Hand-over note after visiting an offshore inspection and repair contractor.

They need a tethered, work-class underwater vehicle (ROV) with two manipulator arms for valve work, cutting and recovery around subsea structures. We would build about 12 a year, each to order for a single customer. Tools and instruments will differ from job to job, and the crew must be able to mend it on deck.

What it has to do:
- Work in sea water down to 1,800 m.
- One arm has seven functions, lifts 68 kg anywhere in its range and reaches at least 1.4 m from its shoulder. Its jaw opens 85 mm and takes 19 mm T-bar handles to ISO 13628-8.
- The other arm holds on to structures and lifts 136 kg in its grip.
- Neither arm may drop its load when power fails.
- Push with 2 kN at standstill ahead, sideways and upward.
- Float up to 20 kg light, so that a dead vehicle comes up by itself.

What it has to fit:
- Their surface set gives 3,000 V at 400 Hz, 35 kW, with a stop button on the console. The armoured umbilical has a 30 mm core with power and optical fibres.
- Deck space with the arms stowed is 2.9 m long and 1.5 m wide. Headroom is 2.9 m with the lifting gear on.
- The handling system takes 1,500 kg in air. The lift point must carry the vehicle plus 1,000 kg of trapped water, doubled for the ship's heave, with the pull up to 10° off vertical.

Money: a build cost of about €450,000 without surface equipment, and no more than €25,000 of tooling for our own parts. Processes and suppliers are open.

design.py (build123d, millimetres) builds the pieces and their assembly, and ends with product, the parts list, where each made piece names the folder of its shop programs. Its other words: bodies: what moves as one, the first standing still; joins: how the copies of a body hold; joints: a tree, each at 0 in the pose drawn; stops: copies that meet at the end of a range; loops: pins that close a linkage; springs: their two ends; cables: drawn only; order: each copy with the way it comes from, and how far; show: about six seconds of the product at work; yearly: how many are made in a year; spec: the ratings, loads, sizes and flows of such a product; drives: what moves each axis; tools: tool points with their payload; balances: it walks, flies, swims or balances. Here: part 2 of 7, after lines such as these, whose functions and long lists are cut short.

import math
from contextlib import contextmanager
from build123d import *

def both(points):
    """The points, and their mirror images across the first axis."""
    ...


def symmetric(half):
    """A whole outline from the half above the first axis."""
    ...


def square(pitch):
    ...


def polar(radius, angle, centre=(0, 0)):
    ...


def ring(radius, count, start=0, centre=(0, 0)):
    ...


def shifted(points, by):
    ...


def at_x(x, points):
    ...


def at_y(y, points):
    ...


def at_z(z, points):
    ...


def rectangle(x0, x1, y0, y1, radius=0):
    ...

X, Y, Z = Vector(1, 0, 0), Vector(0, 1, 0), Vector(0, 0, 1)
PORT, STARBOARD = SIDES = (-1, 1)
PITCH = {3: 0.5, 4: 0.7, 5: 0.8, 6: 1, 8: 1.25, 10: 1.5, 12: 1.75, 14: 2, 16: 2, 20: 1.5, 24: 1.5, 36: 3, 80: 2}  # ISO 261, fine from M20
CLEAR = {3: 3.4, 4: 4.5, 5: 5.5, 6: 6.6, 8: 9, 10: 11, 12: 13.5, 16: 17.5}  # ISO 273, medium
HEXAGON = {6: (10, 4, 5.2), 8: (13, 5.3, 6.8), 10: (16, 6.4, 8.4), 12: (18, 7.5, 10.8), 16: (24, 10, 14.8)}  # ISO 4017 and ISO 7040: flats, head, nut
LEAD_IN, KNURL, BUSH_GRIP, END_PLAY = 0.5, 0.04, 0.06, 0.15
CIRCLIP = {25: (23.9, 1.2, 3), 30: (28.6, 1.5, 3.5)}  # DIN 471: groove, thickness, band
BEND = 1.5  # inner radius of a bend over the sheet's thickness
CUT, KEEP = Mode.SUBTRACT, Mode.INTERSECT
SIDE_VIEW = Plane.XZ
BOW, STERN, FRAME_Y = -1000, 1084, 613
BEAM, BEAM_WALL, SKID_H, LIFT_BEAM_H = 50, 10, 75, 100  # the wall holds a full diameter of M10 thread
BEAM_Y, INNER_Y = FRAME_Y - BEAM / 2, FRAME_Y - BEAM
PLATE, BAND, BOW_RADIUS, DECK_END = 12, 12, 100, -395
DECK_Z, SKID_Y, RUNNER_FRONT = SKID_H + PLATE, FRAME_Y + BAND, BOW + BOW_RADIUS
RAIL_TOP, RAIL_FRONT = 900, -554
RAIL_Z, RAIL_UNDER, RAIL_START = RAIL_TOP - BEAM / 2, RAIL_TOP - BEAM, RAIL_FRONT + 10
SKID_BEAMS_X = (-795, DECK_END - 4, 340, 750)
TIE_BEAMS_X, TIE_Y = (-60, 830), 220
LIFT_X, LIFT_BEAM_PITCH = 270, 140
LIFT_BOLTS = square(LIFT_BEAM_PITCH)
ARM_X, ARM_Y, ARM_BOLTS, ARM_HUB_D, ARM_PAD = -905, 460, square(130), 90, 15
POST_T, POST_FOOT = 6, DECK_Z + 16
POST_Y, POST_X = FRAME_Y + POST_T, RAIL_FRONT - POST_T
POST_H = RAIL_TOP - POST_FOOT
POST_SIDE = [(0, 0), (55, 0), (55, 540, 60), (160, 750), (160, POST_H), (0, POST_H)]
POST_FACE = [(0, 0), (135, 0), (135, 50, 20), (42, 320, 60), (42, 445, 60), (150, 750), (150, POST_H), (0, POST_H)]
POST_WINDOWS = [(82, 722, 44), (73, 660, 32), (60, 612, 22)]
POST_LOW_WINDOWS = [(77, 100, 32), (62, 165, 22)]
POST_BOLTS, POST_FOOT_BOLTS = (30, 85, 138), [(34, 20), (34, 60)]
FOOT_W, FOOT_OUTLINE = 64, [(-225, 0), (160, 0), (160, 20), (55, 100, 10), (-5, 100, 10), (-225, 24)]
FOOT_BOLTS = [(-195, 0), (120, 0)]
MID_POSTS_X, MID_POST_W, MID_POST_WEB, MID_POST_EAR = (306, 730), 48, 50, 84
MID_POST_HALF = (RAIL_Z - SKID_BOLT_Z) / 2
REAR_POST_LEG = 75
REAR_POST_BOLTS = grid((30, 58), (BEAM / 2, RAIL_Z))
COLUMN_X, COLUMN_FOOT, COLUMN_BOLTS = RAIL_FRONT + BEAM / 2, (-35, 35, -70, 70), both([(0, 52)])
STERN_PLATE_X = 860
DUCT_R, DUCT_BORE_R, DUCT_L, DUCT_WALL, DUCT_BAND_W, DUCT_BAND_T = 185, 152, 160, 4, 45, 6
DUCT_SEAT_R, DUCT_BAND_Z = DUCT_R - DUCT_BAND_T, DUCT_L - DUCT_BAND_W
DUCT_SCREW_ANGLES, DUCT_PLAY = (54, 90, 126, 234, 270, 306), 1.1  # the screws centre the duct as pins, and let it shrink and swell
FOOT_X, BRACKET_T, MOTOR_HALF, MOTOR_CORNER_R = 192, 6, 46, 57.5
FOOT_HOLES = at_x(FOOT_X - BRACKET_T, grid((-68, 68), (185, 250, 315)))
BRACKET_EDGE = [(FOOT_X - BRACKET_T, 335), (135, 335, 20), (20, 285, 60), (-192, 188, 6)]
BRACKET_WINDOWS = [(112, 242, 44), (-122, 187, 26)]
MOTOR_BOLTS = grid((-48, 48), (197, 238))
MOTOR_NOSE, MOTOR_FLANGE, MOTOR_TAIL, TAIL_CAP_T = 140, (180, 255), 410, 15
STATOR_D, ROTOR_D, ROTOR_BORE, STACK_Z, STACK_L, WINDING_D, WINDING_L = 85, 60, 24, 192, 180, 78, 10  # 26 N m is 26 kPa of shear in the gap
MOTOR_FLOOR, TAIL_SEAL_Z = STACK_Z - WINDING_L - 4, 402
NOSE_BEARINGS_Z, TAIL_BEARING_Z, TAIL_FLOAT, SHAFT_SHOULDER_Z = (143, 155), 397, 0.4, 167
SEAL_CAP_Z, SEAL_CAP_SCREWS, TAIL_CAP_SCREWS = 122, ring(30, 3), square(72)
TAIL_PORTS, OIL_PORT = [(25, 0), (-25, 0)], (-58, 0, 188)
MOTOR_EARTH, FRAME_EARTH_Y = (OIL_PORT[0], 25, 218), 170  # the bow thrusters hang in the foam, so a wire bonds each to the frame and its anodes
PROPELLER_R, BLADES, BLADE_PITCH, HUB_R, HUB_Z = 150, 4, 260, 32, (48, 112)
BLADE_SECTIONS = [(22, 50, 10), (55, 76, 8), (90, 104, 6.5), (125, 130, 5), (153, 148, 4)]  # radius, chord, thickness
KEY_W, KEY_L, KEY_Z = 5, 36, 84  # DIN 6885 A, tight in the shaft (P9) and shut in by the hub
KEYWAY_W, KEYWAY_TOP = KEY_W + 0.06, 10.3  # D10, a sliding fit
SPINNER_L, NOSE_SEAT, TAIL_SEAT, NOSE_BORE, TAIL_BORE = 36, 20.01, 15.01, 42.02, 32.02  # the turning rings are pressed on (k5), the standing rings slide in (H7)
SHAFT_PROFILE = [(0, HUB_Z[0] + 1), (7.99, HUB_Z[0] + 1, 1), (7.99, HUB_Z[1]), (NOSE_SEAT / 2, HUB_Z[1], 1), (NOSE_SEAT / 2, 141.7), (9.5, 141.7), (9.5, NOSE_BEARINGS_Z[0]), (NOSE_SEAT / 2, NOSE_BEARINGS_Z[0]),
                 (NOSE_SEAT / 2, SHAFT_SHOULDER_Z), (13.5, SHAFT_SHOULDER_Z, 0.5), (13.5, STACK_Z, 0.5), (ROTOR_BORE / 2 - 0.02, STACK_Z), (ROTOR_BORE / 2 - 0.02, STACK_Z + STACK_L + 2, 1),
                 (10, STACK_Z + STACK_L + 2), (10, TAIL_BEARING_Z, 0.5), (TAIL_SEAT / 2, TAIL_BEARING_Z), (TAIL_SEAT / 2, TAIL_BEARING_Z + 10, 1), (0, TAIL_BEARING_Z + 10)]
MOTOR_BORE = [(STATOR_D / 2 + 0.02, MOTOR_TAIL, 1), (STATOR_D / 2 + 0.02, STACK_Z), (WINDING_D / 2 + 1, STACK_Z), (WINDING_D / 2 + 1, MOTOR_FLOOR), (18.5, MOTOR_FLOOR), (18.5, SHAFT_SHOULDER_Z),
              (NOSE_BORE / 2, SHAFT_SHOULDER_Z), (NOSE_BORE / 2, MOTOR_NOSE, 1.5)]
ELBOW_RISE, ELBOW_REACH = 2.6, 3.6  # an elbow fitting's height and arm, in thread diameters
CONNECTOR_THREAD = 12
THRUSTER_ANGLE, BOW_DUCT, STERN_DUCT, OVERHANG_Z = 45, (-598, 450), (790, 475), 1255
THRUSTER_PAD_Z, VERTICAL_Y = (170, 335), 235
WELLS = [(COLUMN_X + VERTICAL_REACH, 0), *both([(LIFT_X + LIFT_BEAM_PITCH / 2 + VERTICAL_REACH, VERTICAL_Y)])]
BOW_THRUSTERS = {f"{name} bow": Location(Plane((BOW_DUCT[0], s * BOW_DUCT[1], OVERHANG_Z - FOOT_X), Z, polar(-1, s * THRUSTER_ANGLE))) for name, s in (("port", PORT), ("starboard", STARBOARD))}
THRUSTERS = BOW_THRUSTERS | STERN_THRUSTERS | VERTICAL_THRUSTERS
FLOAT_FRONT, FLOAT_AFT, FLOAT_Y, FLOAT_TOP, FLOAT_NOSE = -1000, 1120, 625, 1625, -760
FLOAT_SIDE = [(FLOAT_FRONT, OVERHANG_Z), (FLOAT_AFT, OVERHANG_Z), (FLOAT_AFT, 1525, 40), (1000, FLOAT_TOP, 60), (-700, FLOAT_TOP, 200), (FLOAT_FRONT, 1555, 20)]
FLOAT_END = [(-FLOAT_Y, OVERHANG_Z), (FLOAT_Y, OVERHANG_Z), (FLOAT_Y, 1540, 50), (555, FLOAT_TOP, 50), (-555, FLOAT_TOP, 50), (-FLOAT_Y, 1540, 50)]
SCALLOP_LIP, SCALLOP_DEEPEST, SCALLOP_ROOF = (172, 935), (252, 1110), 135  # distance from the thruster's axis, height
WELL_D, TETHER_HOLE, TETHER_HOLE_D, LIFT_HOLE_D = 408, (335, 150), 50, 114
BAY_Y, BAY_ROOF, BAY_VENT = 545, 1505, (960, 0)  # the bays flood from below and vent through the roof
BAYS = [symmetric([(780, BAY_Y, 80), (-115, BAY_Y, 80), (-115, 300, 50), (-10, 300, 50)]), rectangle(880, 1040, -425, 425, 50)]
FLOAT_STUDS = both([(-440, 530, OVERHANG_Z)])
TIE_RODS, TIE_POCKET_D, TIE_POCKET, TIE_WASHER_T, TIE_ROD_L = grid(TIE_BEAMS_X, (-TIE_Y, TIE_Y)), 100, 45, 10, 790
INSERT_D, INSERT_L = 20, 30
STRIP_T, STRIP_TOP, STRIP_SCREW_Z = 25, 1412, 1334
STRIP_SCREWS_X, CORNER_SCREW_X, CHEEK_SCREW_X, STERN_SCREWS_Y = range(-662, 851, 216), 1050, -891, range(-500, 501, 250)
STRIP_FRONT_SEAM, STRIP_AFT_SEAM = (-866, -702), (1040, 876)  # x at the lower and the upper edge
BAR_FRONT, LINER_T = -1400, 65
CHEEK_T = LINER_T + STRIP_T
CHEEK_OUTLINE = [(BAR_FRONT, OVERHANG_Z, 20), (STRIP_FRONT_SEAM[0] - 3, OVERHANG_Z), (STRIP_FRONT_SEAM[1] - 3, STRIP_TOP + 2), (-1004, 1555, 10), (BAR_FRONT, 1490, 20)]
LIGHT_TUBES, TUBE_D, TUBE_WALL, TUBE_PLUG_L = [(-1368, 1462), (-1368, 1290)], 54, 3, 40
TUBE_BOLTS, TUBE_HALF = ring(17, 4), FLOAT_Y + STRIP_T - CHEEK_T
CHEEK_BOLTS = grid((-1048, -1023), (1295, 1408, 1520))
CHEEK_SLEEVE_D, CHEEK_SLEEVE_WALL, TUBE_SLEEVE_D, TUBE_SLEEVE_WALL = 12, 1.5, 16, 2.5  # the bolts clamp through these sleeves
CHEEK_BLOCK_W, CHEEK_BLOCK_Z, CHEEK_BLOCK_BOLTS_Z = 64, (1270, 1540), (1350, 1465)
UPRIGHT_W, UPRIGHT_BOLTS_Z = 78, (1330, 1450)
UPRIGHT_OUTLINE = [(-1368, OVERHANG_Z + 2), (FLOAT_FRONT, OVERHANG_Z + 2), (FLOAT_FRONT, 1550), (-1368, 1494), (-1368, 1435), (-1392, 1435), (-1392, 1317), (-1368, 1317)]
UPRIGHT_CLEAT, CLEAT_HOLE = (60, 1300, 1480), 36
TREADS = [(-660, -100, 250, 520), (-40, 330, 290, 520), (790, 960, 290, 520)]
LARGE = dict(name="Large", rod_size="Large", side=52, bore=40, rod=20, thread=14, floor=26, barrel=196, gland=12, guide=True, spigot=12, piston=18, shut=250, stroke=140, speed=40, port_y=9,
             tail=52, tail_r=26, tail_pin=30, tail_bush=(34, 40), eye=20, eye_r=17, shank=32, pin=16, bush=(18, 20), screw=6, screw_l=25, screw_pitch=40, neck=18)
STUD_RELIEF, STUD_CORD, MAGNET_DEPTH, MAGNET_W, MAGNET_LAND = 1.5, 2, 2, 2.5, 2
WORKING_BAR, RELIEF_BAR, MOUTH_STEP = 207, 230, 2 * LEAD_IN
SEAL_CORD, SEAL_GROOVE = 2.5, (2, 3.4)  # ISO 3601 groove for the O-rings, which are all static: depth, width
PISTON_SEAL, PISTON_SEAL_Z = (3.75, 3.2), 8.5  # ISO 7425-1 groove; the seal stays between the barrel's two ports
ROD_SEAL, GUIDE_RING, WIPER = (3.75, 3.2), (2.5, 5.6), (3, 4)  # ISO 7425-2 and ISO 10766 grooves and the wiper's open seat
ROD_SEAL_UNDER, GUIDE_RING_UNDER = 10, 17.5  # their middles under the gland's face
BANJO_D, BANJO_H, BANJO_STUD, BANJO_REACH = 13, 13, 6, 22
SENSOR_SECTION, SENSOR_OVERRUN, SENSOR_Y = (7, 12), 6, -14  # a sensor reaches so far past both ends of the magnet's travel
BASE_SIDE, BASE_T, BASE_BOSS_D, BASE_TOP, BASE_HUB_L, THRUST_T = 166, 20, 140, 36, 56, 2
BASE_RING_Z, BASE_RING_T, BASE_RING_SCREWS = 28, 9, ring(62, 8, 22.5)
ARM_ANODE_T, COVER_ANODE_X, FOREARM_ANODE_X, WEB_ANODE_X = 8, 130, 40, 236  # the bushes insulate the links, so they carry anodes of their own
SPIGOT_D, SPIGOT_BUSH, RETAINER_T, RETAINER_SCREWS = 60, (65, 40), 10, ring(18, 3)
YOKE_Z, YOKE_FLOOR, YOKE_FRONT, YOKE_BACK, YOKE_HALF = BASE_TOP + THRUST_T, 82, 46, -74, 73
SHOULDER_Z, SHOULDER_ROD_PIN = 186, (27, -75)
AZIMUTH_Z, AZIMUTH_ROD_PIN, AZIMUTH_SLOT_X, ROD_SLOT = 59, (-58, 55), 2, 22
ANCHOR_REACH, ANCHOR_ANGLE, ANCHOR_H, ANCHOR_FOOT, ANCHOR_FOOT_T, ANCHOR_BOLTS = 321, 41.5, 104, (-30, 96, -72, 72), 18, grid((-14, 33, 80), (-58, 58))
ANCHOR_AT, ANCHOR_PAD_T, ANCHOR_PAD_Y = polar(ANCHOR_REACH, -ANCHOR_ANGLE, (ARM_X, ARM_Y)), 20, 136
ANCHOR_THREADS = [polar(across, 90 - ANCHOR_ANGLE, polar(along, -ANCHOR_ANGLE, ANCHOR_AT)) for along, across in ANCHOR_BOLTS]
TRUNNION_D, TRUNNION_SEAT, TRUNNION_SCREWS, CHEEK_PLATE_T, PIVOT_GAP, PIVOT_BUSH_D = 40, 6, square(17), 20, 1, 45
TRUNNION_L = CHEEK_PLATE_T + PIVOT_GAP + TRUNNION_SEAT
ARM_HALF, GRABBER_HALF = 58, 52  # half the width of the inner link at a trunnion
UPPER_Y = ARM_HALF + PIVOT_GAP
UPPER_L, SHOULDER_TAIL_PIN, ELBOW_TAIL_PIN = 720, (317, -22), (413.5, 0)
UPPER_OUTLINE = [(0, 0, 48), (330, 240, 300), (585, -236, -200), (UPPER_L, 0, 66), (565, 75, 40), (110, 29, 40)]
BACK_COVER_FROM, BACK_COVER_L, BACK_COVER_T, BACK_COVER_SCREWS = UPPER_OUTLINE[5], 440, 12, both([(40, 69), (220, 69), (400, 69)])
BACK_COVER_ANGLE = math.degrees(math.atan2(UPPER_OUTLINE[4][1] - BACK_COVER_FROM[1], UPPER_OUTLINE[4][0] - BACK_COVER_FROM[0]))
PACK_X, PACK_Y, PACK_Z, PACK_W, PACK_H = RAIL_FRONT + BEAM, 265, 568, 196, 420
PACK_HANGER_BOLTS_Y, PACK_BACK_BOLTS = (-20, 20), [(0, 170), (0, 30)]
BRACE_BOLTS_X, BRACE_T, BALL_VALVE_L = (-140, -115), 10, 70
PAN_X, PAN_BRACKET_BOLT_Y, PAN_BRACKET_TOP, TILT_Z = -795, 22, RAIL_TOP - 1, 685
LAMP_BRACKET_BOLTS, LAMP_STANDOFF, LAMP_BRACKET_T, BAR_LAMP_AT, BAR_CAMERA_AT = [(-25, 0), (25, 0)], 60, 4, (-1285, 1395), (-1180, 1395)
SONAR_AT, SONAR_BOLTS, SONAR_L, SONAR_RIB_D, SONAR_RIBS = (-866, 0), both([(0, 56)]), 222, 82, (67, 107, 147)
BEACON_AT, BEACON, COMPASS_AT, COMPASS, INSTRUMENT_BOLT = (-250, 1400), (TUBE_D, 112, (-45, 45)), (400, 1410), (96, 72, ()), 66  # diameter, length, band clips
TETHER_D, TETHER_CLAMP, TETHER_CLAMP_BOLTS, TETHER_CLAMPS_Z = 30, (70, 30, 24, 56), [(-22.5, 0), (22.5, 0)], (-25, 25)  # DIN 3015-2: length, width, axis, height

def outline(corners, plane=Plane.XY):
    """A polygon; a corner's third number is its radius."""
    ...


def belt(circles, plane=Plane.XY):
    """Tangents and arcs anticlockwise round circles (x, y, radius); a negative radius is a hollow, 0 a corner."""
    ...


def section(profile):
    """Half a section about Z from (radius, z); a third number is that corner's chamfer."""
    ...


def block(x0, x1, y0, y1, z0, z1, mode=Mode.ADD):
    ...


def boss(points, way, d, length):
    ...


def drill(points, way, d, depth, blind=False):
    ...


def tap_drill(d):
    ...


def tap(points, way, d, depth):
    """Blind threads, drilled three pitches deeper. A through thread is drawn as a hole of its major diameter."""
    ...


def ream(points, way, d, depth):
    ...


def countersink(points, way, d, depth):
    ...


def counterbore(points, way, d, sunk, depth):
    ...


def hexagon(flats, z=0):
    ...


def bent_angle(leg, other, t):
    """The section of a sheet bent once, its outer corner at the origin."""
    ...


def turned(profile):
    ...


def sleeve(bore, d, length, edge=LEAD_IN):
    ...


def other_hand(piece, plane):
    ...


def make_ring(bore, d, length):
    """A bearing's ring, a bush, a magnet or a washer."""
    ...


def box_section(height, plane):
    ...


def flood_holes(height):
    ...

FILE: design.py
def make_port_front_post():
    with BuildPart() as post:
        extrude(outline(bent_angle(160, 150, POST_T)), POST_H)
        extrude(outline(POST_SIDE, SIDE_VIEW), -150, mode=KEEP)
        extrude(outline(POST_FACE, Plane.YZ), 160, mode=KEEP)
        for along, z, d in POST_WINDOWS:
            drill([(along, 0, z)], -Y, d, POST_T)
        for along, z, d in POST_WINDOWS + POST_LOW_WINDOWS:
            drill([(0, along, z)], -X, d, POST_T)
        top = [(along, RAIL_Z - POST_FOOT) for along in POST_BOLTS]
        drill(at_y(0, top), -Y, CLEAR[10], POST_T)
        drill(at_x(0, top), -X, CLEAR[10], POST_T)
        drill(at_y(0, POST_FOOT_BOLTS), -Y, CLEAR[10], POST_T)
    return post.part


def make_starboard_front_post():
    return other_hand(make_port_front_post(), Plane.XZ)


def make_port_post_foot():
    with BuildPart() as foot:
        extrude(outline(bent_angle(FOOT_W, 100, POST_T), Plane.YZ), 300, both=True)
        extrude(outline(FOOT_OUTLINE, SIDE_VIEW), -FOOT_W, mode=KEEP)
        drill(at_z(POST_T, shifted(FOOT_BOLTS, (0, FOOT_W / 2))), Z, CLEAR[10], POST_T)
        drill(at_y(0, shifted(POST_FOOT_BOLTS, (0, POST_FOOT - DECK_Z))), -Y, CLEAR[10], POST_T)
    return foot.part


def make_starboard_post_foot():
    return other_hand(make_port_post_foot(), Plane.XZ)


def make_middle_post():
    half, web, ear = MID_POST_W / 2, MID_POST_HALF - 110, MID_POST_EAR / 2
    with BuildPart() as post:
        extrude(outline(shifted(bent_angle(MID_POST_W, MID_POST_WEB, POST_T), (-half, 0))), web, both=True)
        for end in SIDES:
            corners = [((BEND + 1) * POST_T - half, web), (half, web), (half, web + 20), (ear, web + 55, 20), (ear, MID_POST_HALF + 24, 30), (-ear, MID_POST_HALF + 24, 30), (-ear, web + 55, 20), ((BEND + 1) * POST_T - half, web + 10)]
            extrude(outline([(c[0], end * c[1], *c[2:]) for c in corners], SIDE_VIEW), -POST_T)
            drill([(0, 0, end * MID_POST_HALF)], -Y, CLEAR[16], POST_T)
    return post.part


def make_rear_post():
    with BuildPart() as post:
        extrude(outline([(0, 0), (REAR_POST_LEG, 0), (REAR_POST_LEG, POST_T), (POST_T, POST_T), (POST_T, REAR_POST_LEG), (0, REAR_POST_LEG)]), RAIL_TOP)
        drill(at_x(0, REAR_POST_BOLTS), -X, CLEAR[10], POST_T)
    return post.part


def side_rail():
    with BuildPart() as rail:
        extrude(box_section(BEAM, Plane.YZ.offset(RAIL_START)), STERN - RAIL_START)
        bolts = [*[POST_X + along for along in POST_BOLTS], *[STERN + POST_T - along for along, z in REAR_POST_BOLTS if z > SKID_H]]
        drill([(x, -BEAM / 2, 0) for x in bolts], -Y, 10, BEAM_WALL)
        drill([(x, -BEAM / 2, 0) for x in MID_POSTS_X], -Y, 16, BEAM)
    return rail.part


def make_port_rail():
    with BuildPart() as rail:
        add(side_rail())
        drill([(x, -BEAM / 2, 0) for x in BRACE_BOLTS_X], -Y, CLEAR[10], BEAM)
    return rail.part


def make_starboard_rail():
    return other_hand(side_rail(), Plane.XZ)


def make_rail_cap():
    inboard = INNER_Y - POST_Y + POST_BOLTS[0]
    with BuildPart() as cap:
        extrude(outline(rectangle(inboard, inboard + BEAM - BEAM_WALL, 2 - BEAM / 2, BEAM / 2 - 2, 3)), RAIL_START - RAIL_FRONT)
        Hole(5)
    return cap.part


def make_front_beam():
    with BuildPart() as beam:
        extrude(box_section(BEAM, SIDE_VIEW), INNER_Y, both=True)
        drill(both([(-BEAM / 2, y, 0) for y in (*[POST_Y - along for along in POST_BOLTS[1:]], PAN_BRACKET_BOLT_Y)]), -X, 10, BEAM_WALL)
        drill(both([(BEAM / 2, PACK_Y + y, 0) for y in PACK_HANGER_BOLTS_Y]), X, 10, BEAM_WALL)
        drill(both([(-BEAM / 2, FRAME_EARTH_Y, 0)]), -X, 6, BEAM_WALL)
        flood_holes(BEAM)
    return beam.part


def make_tie_beam():
    with BuildPart() as beam:
        extrude(box_section(BEAM, SIDE_VIEW), INNER_Y, both=True)
        drill(both([(0, TIE_Y, BEAM / 2)]), Z, CLEAR[16], BEAM)
    return beam.part


def make_lift_beam():
    with BuildPart() as beam:
        extrude(box_section(LIFT_BEAM_H, SIDE_VIEW), INNER_Y, both=True)
        drill([(0, y, LIFT_BEAM_H / 2) for x, y in LIFT_BOLTS if x > 0], Z, CLEAR[12], LIFT_BEAM_H)
        drill([(BEAM / 2, y, z) for y, _ in TETHER_CLAMP_BOLTS for z in TETHER_CLAMPS_Z], X, 10, BEAM_WALL)
        flood_holes(LIFT_BEAM_H)
    return beam.part


def make_column():
    with BuildPart() as column:
        extrude(box_section(BEAM, Plane.XY), RAIL_UNDER - DECK_Z - PLATE)
        drill([(BEAM / 2, 0, z) for z in (40, 700)], X, 14, BEAM_WALL)  # flood holes
    return column.part


def make_column_foot():
    with BuildPart() as foot:
        extrude(outline(rectangle(*COLUMN_FOOT, 10)), PLATE)
        drill(at_z(PLATE, COLUMN_BOLTS), Z, CLEAR[10], PLATE)
    return foot.part


def make_stern_plate():
    with BuildPart() as plate:
        extrude(outline(rectangle(STERN_PLATE_X, STERN - 4, -BEAM_Y, BEAM_Y, 4)), PLATE)
        extrude(outline(rectangle(STERN_PLATE_X + 40, STERN - 70, -150, 150, 30)), PLATE, mode=CUT)
        drill(both([(*tuple((THRUSTERS["port stern"] * Pos(*p)).position)[:2], PLATE) for p in FOOT_HOLES]), Z, 8, PLATE)
    return plate.part


def make_thruster_pad():
    with BuildPart() as pad:
        extrude(outline(rectangle(-90, 90, *THRUSTER_PAD_Z, 6)), PLATE)
        drill([(y, z, PLATE) for _, y, z in FOOT_HOLES], Z, 8, PLATE)
    return pad.part


# ---- Thruster
def duct_screws(radius):
    return [((*polar(radius, angle), DUCT_L - DUCT_BAND_W / 2 - 4), Vector(polar(1, angle))) for angle in DUCT_SCREW_ANGLES]


def duct_section(plane):
    seat, end = DUCT_SEAT_R - DUCT_PLAY, DUCT_L - 1
    return outline([(DUCT_BORE_R + 8, 0, 6.5), (DUCT_R - 9, 0, 6.5), (DUCT_R, 70, 300), (DUCT_R, DUCT_BAND_Z - 4, 6), (seat, DUCT_BAND_Z, 1), (seat, end, 6),
                    (DUCT_BORE_R + 8, end, 8), (DUCT_BORE_R, 122, 60), (DUCT_BORE_R, 45, 100)], plane)


def make_duct():
    with BuildPart() as duct:
        with BuildSketch(SIDE_VIEW) as wall:
            add(duct_section(Plane.XY))
            offset(amount=-DUCT_WALL, mode=CUT)  # hollow and flooded
        revolve(wall.sketch, Axis.Z)
        for point, way in duct_screws(DUCT_SEAT_R):
            drill([point], way, 6.2, DUCT_WALL + 3)
        for side in SIDES:
            drill([(side * DUCT_SEAT_R, 0, point[2])], X * side, 8, DUCT_WALL + 3)  # flood holes
    return duct.part


def make_duct_band():
    with BuildPart() as band:
        boss([(0, 0, DUCT_BAND_Z)], Z, 2 * DUCT_R, DUCT_BAND_W)
        Hole(DUCT_SEAT_R)
        for point, way in duct_screws(DUCT_R):
            drill([point], way, 6, DUCT_BAND_T + 1)
    return band.part


def make_thruster_bracket():
    band = round(math.sqrt(DUCT_R**2 - MOTOR_HALF**2), 1)
    ear = DUCT_BAND_Z + 10
    with BuildPart() as bracket:
        extrude(outline([(FOOT_X - BRACKET_T, ear), *BRACKET_EDGE, (-FOOT_X, ear), (-band, ear), (-band, DUCT_L), (band, DUCT_L), (band, ear)]), BRACKET_T)
        for x, y, d in BRACKET_WINDOWS:
            drill([(x, y, BRACKET_T)], Z, d, BRACKET_T)
        drill(at_z(BRACKET_T, MOTOR_BOLTS), Z, CLEAR[8], BRACKET_T)
    return bracket.part


def make_thruster_foot():
    with BuildPart() as foot:
        extrude(outline(rectangle(-84, 84, THRUSTER_PAD_Z[0], BRACKET_EDGE[0][1], 8)), BRACKET_T)
        drill([(y, z, BRACKET_T) for _, y, z in FOOT_HOLES], Z, CLEAR[8], BRACKET_T)
    return foot.part


def motor_square(z):
    with BuildSketch(Plane.XY.offset(z)) as sketch:
        Rectangle(2 * MOTOR_HALF, 2 * MOTOR_HALF)
        Circle(MOTOR_CORNER_R, mode=KEEP)
    return sketch.sketch


def make_motor_housing():
    with BuildPart() as housing:
        extrude(motor_square(MOTOR_FLANGE[1]), MOTOR_TAIL - MOTOR_FLANGE[1])
        extrude(outline(rectangle(OIL_PORT[0], -OIL_PORT[0], -MOTOR_HALF, MOTOR_HALF), Plane.XY.offset(MOTOR_FLANGE[0])), MOTOR_FLANGE[1] - MOTOR_FLANGE[0])
        revolve(section([(0, MOTOR_NOSE), (37, MOTOR_NOSE), (45, MOTOR_FLANGE[0]), (0, MOTOR_FLANGE[0])]), Axis.Z)
        revolve(section([(0, MOTOR_TAIL + 1), (44, MOTOR_TAIL + 1), (44, MOTOR_TAIL), *MOTOR_BORE, (30, MOTOR_NOSE), (30, MOTOR_NOSE - 1), (0, MOTOR_NOSE - 1)]), Axis.Z, mode=CUT)
        for side in SIDES:
            tap(at_y(side * MOTOR_HALF, MOTOR_BOLTS), Y * side, 8, 16)
        tap(at_z(MOTOR_NOSE, SEAL_CAP_SCREWS), -Z, 5, 12)
        tap(at_z(MOTOR_TAIL, TAIL_CAP_SCREWS), Z, 6, 14)
        tap([OIL_PORT, MOTOR_EARTH], -X, 6, 12)
        drill([OIL_PORT], -X, tap_drill(6), 25)
    return housing.part


def make_seal_cap():
    with BuildPart() as cap:
        revolve(section([(12, SEAL_CAP_Z, 0.5), (37, SEAL_CAP_Z, 1), (37, MOTOR_NOSE), (20.96, MOTOR_NOSE), (20.96, NOSE_BEARINGS_Z[0], 0.5), (17.5, NOSE_BEARINGS_Z[0], 1),
                         (17.5, SEAL_CAP_Z + 4), (12, SEAL_CAP_Z + 4)]), Axis.Z)
        revolve(section([(22.5, MOTOR_NOSE - 1.6), (25.3, MOTOR_NOSE - 1.6), (25.3, MOTOR_NOSE), (22.5, MOTOR_NOSE)]), Axis.Z, mode=CUT)  # O-ring groove
        counterbore(at_z(SEAL_CAP_Z, SEAL_CAP_SCREWS), -Z, 5, 7, 18)
    return cap.part


def make_tail_cap():
    back, spigot = MOTOR_TAIL + TAIL_CAP_T, STATOR_D / 2 - 0.05
    with BuildPart() as cap:
        extrude(motor_square(MOTOR_TAIL), TAIL_CAP_T)
        revolve(section([(0, TAIL_BEARING_Z - 1), (spigot, TAIL_BEARING_Z - 1, 1), *groove(spigot, TAIL_SEAL_Z), (spigot, MOTOR_TAIL), (0, MOTOR_TAIL)]), Axis.Z)
        ream([(0, 0, TAIL_BEARING_Z - 1)], -Z, TAIL_BORE, 10 + TAIL_FLOAT)  # the 6002 bearing floats in it
        drill([(0, 0, TAIL_BEARING_Z - 1)], -Z, 27, 13)
        counterbore(at_z(back, TAIL_CAP_SCREWS), Z, 6, 6, TAIL_CAP_T)
        drill(at_z(back, TAIL_PORTS), Z, 12, back - TAIL_BEARING_Z + 1)
    return cap.part


def key_outline(length, x):
    with BuildSketch(Plane.YZ.offset(x)) as sketch:
        with Locations((0, KEY_Z)):
            SlotOverall(length, KEY_W, rotation=90)
    return sketch.sketch


def make_thruster_shaft():
    with BuildPart() as shaft:
        revolve(section(SHAFT_PROFILE), Axis.Z)
        extrude(key_outline(KEY_L + 0.2, 5), KEY_W, mode=CUT)
        tap([(0, 0, HUB_Z[0] + 1)], -Z, 6, 14)
    return shaft.part


def make_propeller_key():
    with BuildPart() as key:
        extrude(key_outline(KEY_L, 5), KEY_W)
    return key.part


def blade_station(radius, chord):
    """The plane of a blade's section, and half its chord across and along the axis."""
    angle = math.atan2(BLADE_PITCH, 2 * math.pi * max(radius, HUB_R))
    return Plane((radius, 0, sum(HUB_Z) / 2), Y, X), chord / 2 * math.cos(angle), chord / 2 * math.sin(angle)


def make_propeller():
    with BuildPart(mode=Mode.PRIVATE) as blade:
        for radius, chord, thick in BLADE_SECTIONS:
            plane, across, along = blade_station(radius, chord)
            edge, belly = 1.8 * chord / across / 4, thick * chord / across / 4
            with BuildSketch(plane):
                with BuildLine():
                    ThreePointArc((-across, -along - edge), (0, -belly), (across, along - edge))
                    Line((across, along - edge), (across, along + edge))
                    ThreePointArc((across, along + edge), (0, belly), (-across, edge - along))
                    Line((-across, edge - along), (-across, -along - edge))
                make_face()
        loft()
        Cylinder(PROPELLER_R, 4 * HUB_Z[1], rotation=(0, 0, 180), mode=KEEP)
    with BuildPart() as propeller:
        boss([(0, 0, HUB_Z[0])], Z, 2 * HUB_R, HUB_Z[1] - HUB_Z[0])
        with PolarLocations(0, BLADES, start_angle=45):
            add(blade.part)
        ream([(0, 0, HUB_Z[1])], Z, 16, HUB_Z[1] - HUB_Z[0])
        block(0, KEYWAY_TOP, -KEYWAY_W / 2, KEYWAY_W / 2, *HUB_Z, CUT)
    return propeller.part


def make_spinner():
    nose = HUB_Z[0] - SPINNER_L
    return turned([(CLEAR[6] / 2, nose + 8), (6, nose + 8), (6, nose), (14, nose), (26, nose + 14), (HUB_R, HUB_Z[0] - 8), (HUB_R, HUB_Z[0], 0.5), (CLEAR[6] / 2, HUB_Z[0])])


def make_stator():
    bore, coil, end = ROTOR_D / 2 + 0.6, WINDING_D / 2, STACK_L + WINDING_L
    return turned([(bore + 1, -WINDING_L, 2), (coil, -WINDING_L, 2), (coil, 0), (STATOR_D / 2, 0), (STATOR_D / 2, STACK_L), (coil, STACK_L), (coil, end, 2), (bore + 1, end, 2), (bore, STACK_L), (bore, 0)])


def make_elbow(d, capped=False):
    """A swivel elbow for a hose: its stud points down, its arm along X."""
    with BuildPart() as elbow:
        boss([(0, 0, 0)], -Z, d, d)
        extrude(hexagon(1.6 * d), 0.8 * d)
        boss([(0, 0, 0)], Z, 1.2 * d, ELBOW_RISE * d)
        block(-0.7 * d, 0.7 * d, -0.7 * d, 0.7 * d, (ELBOW_RISE - 0.7) * d, (ELBOW_RISE + 0.7) * d)
        boss([(0, 0, ELBOW_RISE * d)], X, 1.3 * d, ELBOW_REACH * d)
        extrude(outline(ring(0.92 * d, 6, 0, (0, ELBOW_RISE * d)), Plane.YZ.offset(d)), d)
        drill([(0, 0, -d)], -Z, d / 2, (ELBOW_RISE + 1.4) * d)
        drill([(ELBOW_REACH * d, 0, ELBOW_RISE * d)], X, 0.45 * d, ELBOW_REACH * d)
        if capped:
            extrude(outline(ring(0.92 * d, 6, 0, (0, ELBOW_RISE * d)), Plane.YZ.offset((ELBOW_REACH - 1) * d)), 1.2 * d)
    return elbow.part


def make_angle_connector():
    """A water-blocked bulkhead socket with its plug and locking sleeve: its stud points down, the plug along X."""
    d = CONNECTOR_THREAD
    with BuildPart() as connector:
        boss([(0, 0, 0)], -Z, d, d)
        extrude(hexagon(19), 8)
        boss([(0, 0, 0)], Z, 16, ELBOW_RISE * d + 8)
        fillet(connector.edges().sort_by(Axis.Z)[-1], 1)
        boss([(0, 0, ELBOW_RISE * d)], X, 13, ELBOW_REACH * d)
        boss([(d, 0, ELBOW_RISE * d)], X, 21, 20)
    return connector.part


# ---- Floats, rub strips and light bar
def upper_inserts():
    """The threaded inserts of the upper float: (points, the way that their face looks)."""
    front = [*both([(FLOAT_FRONT, TUBE_HALF - CHEEK_BLOCK_W / 2, z) for z in CHEEK_BLOCK_BOLTS_Z]), *both([(FLOAT_FRONT, UPRIGHT_W / 2 + CLEAT_HOLE, z) for z in UPRIGHT_BOLTS_Z]),
             *at_x(FLOAT_FRONT, [(y, z + dz) for y, z in (BEACON_AT, COMPASS_AT) for dz in (-INSTRUMENT_BOLT, INSTRUMENT_BOLT)])]
    under = [(*tuple((place * Pos(*p)).position)[:2], OVERHANG_Z) for place in BOW_THRUSTERS.values() for p in FOOT_HOLES] + at_z(OVERHANG_Z, shifted(SONAR_BOLTS, SONAR_AT))
    flanks = [([(x, side * FLOAT_Y, STRIP_SCREW_Z) for x in (CHEEK_SCREW_X, *STRIP_SCREWS_X, CORNER_SCREW_X)], Y * side) for side in SIDES]
    return [(front, -X), (under, -Z), ([(FLOAT_AFT, y, STRIP_SCREW_Z) for y in STERN_SCREWS_Y], X), *flanks]


def float_passages():
    depth = FLOAT_TOP - RAIL_TOP
    drill(at_z(FLOAT_TOP, WELLS), Z, WELL_D, depth)
    drill([(*TETHER_HOLE, FLOAT_TOP)], Z, TETHER_HOLE_D, depth)
    drill([(LIFT_X, 0, FLOAT_TOP)], Z, LIFT_HOLE_D, depth)
    drill(at_z(FLOAT_TOP, TIE_RODS), Z, 22, depth)
    for bay in BAYS:
        extrude(outline(bay, Plane.XY.offset(RAIL_TOP)), BAY_ROOF - RAIL_TOP, mode=CUT)


def make_upper_float():
    with BuildPart() as foam:  # syntactic foam under a glass skin
        extrude(outline(FLOAT_SIDE, SIDE_VIEW), FLOAT_Y, both=True)
        extrude(outline(FLOAT_END, Plane.YZ), 2 * FLOAT_AFT, both=True, mode=KEEP)
        float_passages()
        drill(at_z(FLOAT_TOP, TIE_RODS), Z, TIE_POCKET_D, TIE_POCKET)
        drill([(*BAY_VENT, FLOAT_TOP)], Z, 22, FLOAT_TOP - BAY_ROOF)
        drill(FLOAT_STUDS, -Z, INSERT_D + 0.2, INSERT_L + 1)
        for points, way in upper_inserts():
            drill(points, way, INSERT_D + 0.2, INSERT_L + 1)
    return foam.part


def make_lower_float():
    with BuildPart() as foam:  # syntactic foam under a glass skin
        extrude(outline(symmetric([(FLOAT_AFT, FLOAT_Y, 25), (FLOAT_NOSE, FLOAT_Y)]), Plane.XY.offset(RAIL_TOP)), OVERHANG_Z - RAIL_TOP)
        for side in SIDES:
            inward = Vector(polar(1, -side * THRUSTER_ANGLE))
            with BuildSketch(Plane((BOW_DUCT[0], side * BOW_DUCT[1], 0), inward, inward.cross(Z))):
                with BuildLine():
                    ThreePointArc(SCALLOP_LIP, SCALLOP_DEEPEST, (SCALLOP_ROOF, OVERHANG_Z - 4))
                    Polyline((SCALLOP_ROOF, OVERHANG_Z - 4), (SCALLOP_ROOF, OVERHANG_Z), (-FLOAT_Y, OVERHANG_Z), (-FLOAT_Y, RAIL_TOP), (SCALLOP_LIP[0], RAIL_TOP), SCALLOP_LIP)
                make_face()
            extrude(amount=FLOAT_AFT, both=True, mode=CUT)
        float_passages()
    return foam.part


def make_insert():
    with BuildPart() as insert:
        revolve(section([(0, -INSERT_L), (INSERT_D / 2, -INSERT_L, 1), (INSERT_D / 2, 0), (0, 0)]), Axis.Z)
        drill([(0, 0, 0)], Z, 8, INSERT_L - 4)
    return insert.part


def make_float_stud():
    with BuildPart() as stud:
        revolve(section([(0, -INSERT_L), (INSERT_D / 2, -INSERT_L, 1), (INSERT_D / 2, 0), (20, 0), (20, 3), (8, 3), (8, 30, 1), (0, 30)]), Axis.Z)
        extrude(hexagon(HEXAGON[16][0], 3), HEXAGON[16][2])
    return stud.part


def make_fairlead():
    bore, r, foot = TETHER_D / 2 + 2, TETHER_HOLE_D / 2 - 0.1, BAY_ROOF - FLOAT_TOP
    with BuildPart() as fairlead:
        revolve(outline([(bore, foot), (r, foot), (r, 0), (45, 0), (45, 60), (38, 60), (bore, 20, 90)], SIDE_VIEW), Axis.Z)
    return fairlead.part


def make_tie_rod():
    return turned([(0, -TIE_ROD_L), (8, -TIE_ROD_L, 0.6), (8, 0), (0, 0)])


def make_spreader_washer():
    return make_ring(CLEAR[16], TIE_POCKET_D - 10, TIE_WASHER_T)


def make_tread(index):
    x0, x1, y0, y1 = TREADS[index]
    with BuildPart() as tread:
        extrude(outline(rectangle(x0, x1, (y0 - y1) / 2, (y1 - y0) / 2, 15)), 2)
    return tread.part


def rub_strip(corners, screws_at):
    with BuildPart() as strip:
        extrude(outline(corners), STRIP_T)
        chamfer(strip.edges().group_by(Axis.Z)[-1], 2)
        countersink([(x, STRIP_SCREW_Z, STRIP_T) for x in screws_at], Z, 8, STRIP_T)
    return strip.part


def make_port_rub_strip():
    return rub_strip([(STRIP_FRONT_SEAM[0], OVERHANG_Z), (STRIP_AFT_SEAM[0], OVERHANG_Z), (STRIP_AFT_SEAM[1], STRIP_TOP), (STRIP_FRONT_SEAM[1], STRIP_TOP)], STRIP_SCREWS_X)


def make_starboard_rub_strip():
    return other_hand(make_port_rub_strip(), Plane.XY)


def make_port_corner_strip():
    return rub_strip([(STRIP_AFT_SEAM[0] + 4, OVERHANG_Z), (FLOAT_AFT, OVERHANG_Z), (FLOAT_AFT, STRIP_TOP), (STRIP_AFT_SEAM[1] + 4, STRIP_TOP)], [CORNER_SCREW_X])


def make_starboard_corner_strip():
    return other_hand(make_port_corner_strip(), Plane.XY)


def make_stern_rub_strip():
    return rub_strip(rectangle(-FLOAT_Y, FLOAT_Y, OVERHANG_Z, STRIP_TOP), STERN_SCREWS_Y)


def tube_bolts():
    return [p for tube in LIGHT_TUBES for p in shifted(TUBE_BOLTS, tube)]


def make_cheek_liner():
    with BuildPart() as liner:
        extrude(outline(CHEEK_OUTLINE), LINER_T)
        block(CHEEK_OUTLINE[3][0] - 4, 0, OVERHANG_Z, FLOAT_TOP, 0, LINER_T, CUT)
        chamfer(liner.edges().filter_by(Plane.XY), 2)
        drill(at_z(LINER_T, tube_bolts() + CHEEK_BOLTS), Z, CHEEK_SLEEVE_D + 0.5, LINER_T)
        for z, way in ((0, -Z), (LINER_T, Z)):
            tap(at_z(z, shifted(LAMP_BRACKET_BOLTS, BAR_LAMP_AT)), way, 6, 18)
    return liner.part


def make_port_cheek():
    with BuildPart() as cheek:
        add(rub_strip(CHEEK_OUTLINE, [CHEEK_SCREW_X]))
        drill(at_z(STRIP_T, tube_bolts() + CHEEK_BOLTS), Z, CHEEK_SLEEVE_D + 0.5, STRIP_T)
    return cheek.part


def make_starboard_cheek():
    return other_hand(make_port_cheek(), Plane.XY)


def make_cheek_block():
    with BuildPart() as post:
        block(FLOAT_FRONT - CHEEK_BLOCK_W, FLOAT_FRONT, -CHEEK_BLOCK_W / 2, CHEEK_BLOCK_W / 2, *CHEEK_BLOCK_Z)
        for side in SIDES:
            tap(at_y(side * CHEEK_BLOCK_W / 2, CHEEK_BOLTS), Y * side, 8, 24)
        drill([(FLOAT_FRONT, 0, z) for z in CHEEK_BLOCK_BOLTS_Z], X, CLEAR[8], CHEEK_BLOCK_W)
    return post.part


def make_light_tube():
    with BuildPart() as tube:
        Cylinder(TUBE_D / 2, 2 * TUBE_HALF)
        Hole(TUBE_D / 2 - TUBE_WALL)
        drill([(-TUBE_D / 2, 0, 0)], -X, TUBE_SLEEVE_D, TUBE_D)
    return tube.part


def make_tube_sleeve():
    return make_ring(TUBE_SLEEVE_D - 2 * TUBE_SLEEVE_WALL, TUBE_SLEEVE_D, TUBE_D - TUBE_WALL / 2)


def make_cheek_sleeve():
    return make_ring(CHEEK_SLEEVE_D - 2 * CHEEK_SLEEVE_WALL, CHEEK_SLEEVE_D, CHEEK_T)


def make_tube_plug():
    with BuildPart() as plug:
        revolve(section(sleeve(8, TUBE_D - 2 * TUBE_WALL - 0.2, TUBE_PLUG_L, 1)), Axis.Z)
        tap(at_z(TUBE_PLUG_L, TUBE_BOLTS), Z, 8, 24)
    return plug.part


def make_upright():
    with BuildPart() as upright:
        extrude(outline(UPRIGHT_OUTLINE), UPRIGHT_W)
        drill(at_z(UPRIGHT_W, LIGHT_TUBES), Z, TUBE_D, UPRIGHT_W)
        drill([(FLOAT_FRONT - CLEAT_HOLE, z, UPRIGHT_W) for z in UPRIGHT_BOLTS_Z], Z, CLEAR[8], UPRIGHT_W)
        tap(at_z(0, shifted(LAMP_BRACKET_BOLTS, BAR_CAMERA_AT)), -Z, 6, 18)
        tap([(x + TUBE_D / 2 - 1, z, UPRIGHT_W / 2) for x, z in LIGHT_TUBES], -X, 10, 32)
    return upright.part

def make_upright_cleat():
    leg, low, high = UPRIGHT_CLEAT
    with BuildPart() as cleat:
        extrude(outline([(0, 0), (leg, 0), (leg, POST_T), (POST_T, POST_T), (POST_T, leg), (0, leg)]), (high - low) / 2, both=True)
        bolts = [(CLEAT_HOLE, z - (low + high) / 2) for z in UPRIGHT_BOLTS_Z]
        drill(at_x(0, bolts), -X, CLEAR[8], POST_T)
        drill(at_y(0, bolts), -Y, CLEAR[8], POST_T)
    return cleat.part


# ---- Cylinders
def groove(radius, z, inward=-1, size=SEAL_GROOVE):
    """Four corners of a seal's groove, rising along Z."""
    floor, low, high = radius + inward * size[0], z - size[1] / 2, z + size[1] / 2
    return [(radius, low), (floor, low), (floor, high), (radius, high)]


def rod_seal_seats(rod, face):
    """A wiper's seat in a gland's face, and the groove for the rod's seal behind it."""
    ream([(0, 0, face)], Z, rod + 2 * WIPER[0], WIPER[1])
    revolve(section(groove(rod / 2, face - ROD_SEAL_UNDER, 1, ROD_SEAL)), Axis.Z, mode=CUT)


def barrel_ports(c):
    return [(c["side"] / 2, c["port_y"], c["floor"] + 3.5), (c["side"] / 2, c["port_y"], c["barrel"] - c["spigot"] - 2.5)]


def make_barrel(c):
    half, neck, step = c["side"] / 2, c["neck"], c["barrel"] - c["spigot"] - 6
    with BuildPart() as barrel:
        block(-half, half, -half, half, neck, c["barrel"])
        extrude(belt([(0, 0, c["tail_r"]), (c["tail_r"], neck, 0), (-c["tail_r"], neck, 0)], SIDE_VIEW), c["tail"] / 2, both=True)
        ream([(0, 0, c["barrel"])], Z, c["bore"] + MOUTH_STEP, c["barrel"] - step)  # the piston's seal passes the port untouched
        ream([(0, 0, step)], Z, c["bore"], step - c["floor"])
        ream([(0, c["tail"] / 2, 0)], Y, c["tail_bush"][0], c["tail"])
        tap(at_z(c["barrel"], square(c["screw_pitch"])), Z, c["screw"], c["screw_l"] - c["gland"] + 1.5 * PITCH[c["screw"]])
        drill(barrel_ports(c), X, 6, half)
    return barrel.part


def make_gland(c):
    half, rod, spigot = c["side"] / 2, c["rod"] / 2 + 0.02, (c["bore"] + MOUTH_STEP) / 2 - 0.03
    with BuildPart() as gland:
        extrude(outline(rectangle(-half, half, -half, half, 2)), c["gland"])
        revolve(section([(0, -c["spigot"]), (spigot, -c["spigot"], 1), *groove(spigot, -c["spigot"] / 2), (spigot, 0), (0, 0)]), Axis.Z)
        ream([(0, 0, -c["spigot"])], -Z, 2 * rod, c["spigot"] + c["gland"])
        rod_seal_seats(c["rod"], c["gland"])
        if c["guide"]:
            revolve(section(groove(c["rod"] / 2, c["gland"] - GUIDE_RING_UNDER, 1, GUIDE_RING)), Axis.Z, mode=CUT)
        drill(at_z(c["gland"], square(c["screw_pitch"])), Z, CLEAR[c["screw"]], c["gland"])
    return gland.part


def make_piston(c):
    """Grooved for its seal and a magnet; an O-ring in the counterbore seals the thread."""
    r, top, stud = c["bore"] / 2 - 0.03, c["piston"], c["thread"] / 2
    seal, run_out, magnet = stud - STUD_RELIEF + 0.8 * STUD_CORD, 2 * PITCH[c["thread"]], top - MAGNET_LAND
    return turned([(stud, 0), (r, 0, 1), *groove(r, PISTON_SEAL_Z, size=PISTON_SEAL), (r, magnet - MAGNET_W), (r - MAGNET_DEPTH, magnet - MAGNET_W), (r - MAGNET_DEPTH, magnet), (r, magnet), (r, top, 1),
                   (seal, top), (seal, top - run_out), (stud, top - run_out)])


def make_magnet_ring(bore):
    return make_ring(bore - 2 * MAGNET_DEPTH - 0.1, bore - 0.5, MAGNET_W)


def make_piston_seal(bore):
    return turned(sleeve(bore - 2 * PISTON_SEAL[0] - 0.1, bore + 0.04, PISTON_SEAL[1] - 0.2, 0.3))  # drawn as fitted


def make_rod_seal(rod):
    return turned(sleeve(rod - 0.04, rod + 2 * ROD_SEAL[0] + 0.1, ROD_SEAL[1] - 0.2, 0.3))  # drawn as fitted


def make_wiper(rod):
    inner, outer = rod / 2, rod / 2 + WIPER[0] + BUSH_GRIP / 2
    return turned([(inner + 0.5, -WIPER[1]), (outer, -WIPER[1], 0.3), (outer, -1), (inner + 1.2, -1), (inner + 0.4, 0), (inner - 0.2, 0), (inner + 0.5, -2)])


def make_guide_ring(rod):
    return make_ring(rod + 0.02, rod + 2 * GUIDE_RING[0], GUIDE_RING[1] - 0.2)  # its scarf cut is left out


def rod_length(c):
    return c["shut"] - c["floor"] - c["shank"]


def eye_stud(c):
    """The lengths of the stud's relief and of the whole stud."""
    run_out = 2 * PITCH[c["thread"]]
    return run_out, run_out + c["thread"]


def make_rod(c):
    stud, (run_out, long) = c["thread"] / 2, eye_stud(c)
    with BuildPart() as rod:
        revolve(section([(0, 1), (stud, 1, 1), (stud, c["piston"] - run_out), (stud - STUD_RELIEF, c["piston"] - run_out), (stud - STUD_RELIEF, c["piston"]), (c["rod"] / 2, c["piston"], 0.3),
                         (c["rod"] / 2, rod_length(c), LEAD_IN), (0, rod_length(c))]), Axis.Z)
        tap([(0, 0, rod_length(c))], Z, c["thread"], long + run_out)
    return rod.part


def make_rod_eye(c):
    """Solid all round its bush; its stud screws into the rod."""
    foot, stud, (run_out, long) = -c["shank"], c["thread"] / 2, eye_stud(c)
    with BuildPart() as eye:
        extrude(belt([(0, 0, c["eye_r"]), (-c["eye"] / 2, foot, 0), (c["eye"] / 2, foot, 0)], SIDE_VIEW), c["eye"] / 2, both=True)
        revolve(section([(0, foot - long), (stud, foot - long, 1), (stud, foot - run_out), (stud - STUD_RELIEF, foot - run_out), (stud - STUD_RELIEF, foot), (0, foot)]), Axis.Z)
        ream([(0, c["eye"] / 2, 0)], Y, c["bush"][0], c["eye"])
    return eye.part


def make_banjo():
    with BuildPart() as banjo:
        boss([(0, 0, 0)], -Z, 6, BANJO_STUD)
        boss([(0, 0, 0)], Z, BANJO_D, BANJO_H - 3)
        extrude(hexagon(10, BANJO_H - 3), 3)
        boss([(0, 0, 5)], X, 8, BANJO_REACH)
        drill([(0, 0, -BANJO_STUD)], -Z, 3, BANJO_STUD + 7)
        drill([(BANJO_REACH, 0, 5)], X, 3, BANJO_REACH)
    return banjo.part


def make_position_sensor(c):
    with BuildPart() as sensor:
        Box(*SENSOR_SECTION, c["stroke"] + 2 * SENSOR_OVERRUN, align=(Align.MIN, Align.CENTER, Align.CENTER))
        chamfer(sensor.edges().group_by(Axis.X)[-1], 1)
    return sensor.part


# ---- Arm bases and pivots
def make_arm_base():
    with BuildPart() as base:
        extrude(outline(rectangle(-BASE_SIDE / 2, BASE_SIDE / 2, -BASE_SIDE / 2, BASE_SIDE / 2, 10)), BASE_T)
        revolve(section([(0, -BASE_HUB_L), (ARM_HUB_D / 2, -BASE_HUB_L, 1), (ARM_HUB_D / 2, BASE_T), (BASE_BOSS_D / 2, BASE_T), (BASE_BOSS_D / 2, BASE_RING_Z, 0.5),
                         (ARM_HUB_D / 2, BASE_RING_Z), (ARM_HUB_D / 2, BASE_TOP, 0.5), (0, BASE_TOP)]), Axis.Z)
        tap(at_z(BASE_RING_Z, BASE_RING_SCREWS), Z, 5, 10)
        ream([(0, 0, BASE_TOP)], Z, SPIGOT_BUSH[0], BASE_TOP)
        ream([(0, 0, -BASE_HUB_L)], -Z, SPIGOT_BUSH[0], BASE_HUB_L)
        drill(at_z(BASE_T, ARM_BOLTS), Z, CLEAR[12], BASE_T)
    return base.part


def make_base_ring():
    """It keeps silt off the thrust washer."""
    with BuildPart() as guard:
        revolve(section(sleeve(ARM_HUB_D + 0.4, BASE_BOSS_D, BASE_RING_T, 1)), Axis.Z)
        counterbore(at_z(BASE_RING_T, BASE_RING_SCREWS), Z, 5, 5, BASE_RING_T)
    return guard.part


def make_pin_cap():
    r = LARGE["pin"] / 2 + KNURL
    return turned([(0, -2.8), (r, -2.8, 0.4), (r, 0), (13, 0), (13, 3, 1.5), (0, 3)])


def make_retainer():
    with BuildPart() as retainer:
        revolve(section([(0, 0), (44, 0, 1), (44, RETAINER_T, 0.5), (0, RETAINER_T)]), Axis.Z)
        countersink(at_z(0, RETAINER_SCREWS), -Z, 8, RETAINER_T)
    return retainer.part


def trunnion_seats(centre, half):
    for side in SIDES:
        ream(at_y(side * half, [centre]), Y * side, TRUNNION_D, TRUNNION_SEAT)
        tap(at_y(side * (half - TRUNNION_SEAT), shifted(TRUNNION_SCREWS, centre)), Y * side, 6, 16)


def yoke_turret(ear_in, ear_out):
    """What both yokes share: spigot, azimuth lever, ears and the clevis for the shoulder cylinder's rod."""
    foot, pin = -BASE_HUB_L - THRUST_T - 0.1, (SHOULDER_ROD_PIN[0], SHOULDER_Z + SHOULDER_ROD_PIN[1])
    with BuildPart() as yoke:
        extrude(outline(symmetric([(YOKE_FRONT, YOKE_HALF, 36), (YOKE_BACK, YOKE_HALF, 16)]), Plane.XY.offset(YOKE_Z)), YOKE_FLOOR - YOKE_Z)
        extrude(belt([(YOKE_BACK, YOKE_FLOOR, 0), (YOKE_FRONT, YOKE_FLOOR, 0), (*pin, YOKE_FRONT - pin[0]), (0, SHOULDER_Z, 42)], SIDE_VIEW), ear_out, both=True)
        channels = [(-ear_in, ear_in, YOKE_FLOOR, pin[0] - 22), (-ear_in, ear_in, pin[1] + 18, YOKE_FRONT), (-ROD_SLOT / 2, ROD_SLOT / 2, YOKE_FLOOR - 6, YOKE_FRONT)]
        for y0, y1, floor, front in channels + [(*sorted((s * 30, s * ear_in)), YOKE_FLOOR, YOKE_FRONT) for s in SIDES if ear_in > 30]:
            extrude(outline(rectangle(y0, y1, floor, 2 * SHOULDER_Z, 10.2), Plane.YZ.offset(YOKE_BACK)), front - YOKE_BACK, mode=CUT)
        revolve(section([(0, foot), (SPIGOT_D / 2 - 0.03, foot, 1), (SPIGOT_D / 2 - 0.03, YOKE_Z), (0, YOKE_Z)]), Axis.Z)
        block(YOKE_BACK, AZIMUTH_SLOT_X, -YOKE_HALF, YOKE_HALF, AZIMUTH_Z - ROD_SLOT / 2, AZIMUTH_Z + ROD_SLOT / 2, CUT)
        ream(at_z(YOKE_Z, both([AZIMUTH_ROD_PIN])), -Z, LARGE["pin"], YOKE_FLOOR - YOKE_Z - 1)
        ream(at_y(ear_out, [pin]), Y, LARGE["pin"], 2 * ear_out)
        tap(at_z(foot, RETAINER_SCREWS), -Z, 8, 18)
    return yoke.part


def make_arm_yoke():
    with BuildPart() as yoke:
        add(yoke_turret(28, ARM_HALF))
        trunnion_seats((0, SHOULDER_Z), ARM_HALF)
    return yoke.part


def make_grabber_yoke():
    inner = GRABBER_HALF + PIVOT_GAP
    with BuildPart() as yoke:
        add(yoke_turret(inner, YOKE_HALF))
        for side in SIDES:
            ream([(0, side * YOKE_HALF, SHOULDER_Z)], Y * side, PIVOT_BUSH_D, CHEEK_PLATE_T)
    return yoke.part


def make_trunnion():
    with BuildPart() as stub:
        revolve(section([(0, 0), (TRUNNION_D / 2 - 0.02, 0, 0.8), (TRUNNION_D / 2 - 0.02, TRUNNION_L, 1), (0, TRUNNION_L)]), Axis.Z)
        counterbore(at_z(TRUNNION_L, TRUNNION_SCREWS), Z, 6, 6, TRUNNION_L)
    return stub.part


def make_pivot_bush():
    """Marine bearing laminate: the sea lubricates it, and it keeps the stainless journal off the aluminium."""
    bore, seat, flange = TRUNNION_D / 2 + 0.05, PIVOT_BUSH_D / 2 + 0.04, 0.1 - PIVOT_GAP
    return turned([(bore, flange, 0.3), (28, flange), (28, 0), (seat, 0), (seat, CHEEK_PLATE_T - 2, 0.5), (bore, CHEEK_PLATE_T - 2, 0.5)])


def make_azimuth_anchor():
    with BuildPart() as anchor:
        extrude(outline(rectangle(*ANCHOR_FOOT, 12)), ANCHOR_FOOT_T)
        extrude(belt([(0, 0, 28), (62, -28, 0), (62, 28, 0)]), ANCHOR_H)
        block(-30, 30, -30, 30, AZIMUTH_Z - LARGE["tail"] / 2 - 0.5, AZIMUTH_Z + LARGE["tail"] / 2 + 0.5, CUT)
        ream([(0, 0, ANCHOR_H)], Z, LARGE["tail_pin"], ANCHOR_H)
        drill(at_z(ANCHOR_FOOT_T, ANCHOR_BOLTS), Z, CLEAR[12], ANCHOR_FOOT_T)
    return anchor.part


def make_anchor_pad():
    with BuildPart() as pad:
        extrude(outline(rectangle(SKID_BEAMS_X[0] + BEAM / 2, SKID_BEAMS_X[1] - BEAM / 2, ANCHOR_PAD_Y, ANCHOR_PAD_Y + 260)), ANCHOR_PAD_T)
        drill(at_z(ANCHOR_PAD_T, ANCHOR_THREADS), Z, 12, ANCHOR_PAD_T)
    return pad.part


def make_headed_pin(d, half):
    """Grooved to DIN 471."""
    r, floor, wide = d / 2 - 0.03, CIRCLIP[d][0] / 2, CIRCLIP[d][1] + 0.1
    return turned([(0, -half - 4), (r, -half - 4, 0.6), (r, -half - wide), (floor, -half - wide), (floor, -half), (r, -half), (r, half), (d / 2 + 3, half), (d / 2 + 3, half + 3, 1), (0, half + 3)])


def make_tail_spacer(half):
    return turned(sleeve(LARGE["tail_pin"] + 0.3, 35, half - LARGE["tail"] / 2 - 0.3))


# ---- Seven-function arm
def back_cover_place():
    corner = polar(BACK_COVER_FROM[2], 90 + BACK_COVER_ANGLE, BACK_COVER_FROM)
    return Pos(corner[0], 0, corner[1]) * Rot(0, -BACK_COVER_ANGLE, 0)


def make_outer_upper_arm_plate():
    edge = Rot(-90, 0, 0) * back_cover_place()
    with BuildPart() as plate:
        extrude(belt(UPPER_OUTLINE), CHEEK_PLATE_T)
        fillet(plate.edges().group_by(Axis.Z)[-1], 5)
        ream(at_z(0, [(0, 0), (UPPER_L, 0)]), -Z, PIVOT_BUSH_D, CHEEK_PLATE_T)
        ream(at_z(0, [SHOULDER_TAIL_PIN, ELBOW_TAIL_PIN]), -Z, LARGE["tail_pin"], CHEEK_PLATE_T)
        tap([(edge * Pos(x, -CHEEK_PLATE_T / 2, 0)).position for x, y in BACK_COVER_SCREWS if y > 0], Vector(polar(1, 90 + BACK_COVER_ANGLE)), 8, 20)
    return plate.part


def make_inner_upper_arm_plate():
    return other_hand(make_outer_upper_arm_plate(), Plane.XY)


def make_back_cover():
    half = UPPER_Y + CHEEK_PLATE_T
    with BuildPart() as cover:
        extrude(outline(rectangle(0, BACK_COVER_L, -half - 3, half + 3, 4)), BACK_COVER_T)
        countersink(at_z(BACK_COVER_T, BACK_COVER_SCREWS), Z, 8, BACK_COVER_T)
        drill([(COVER_ANODE_X, 0, BACK_COVER_T)], Z, 6, BACK_COVER_T)
    return cover.part
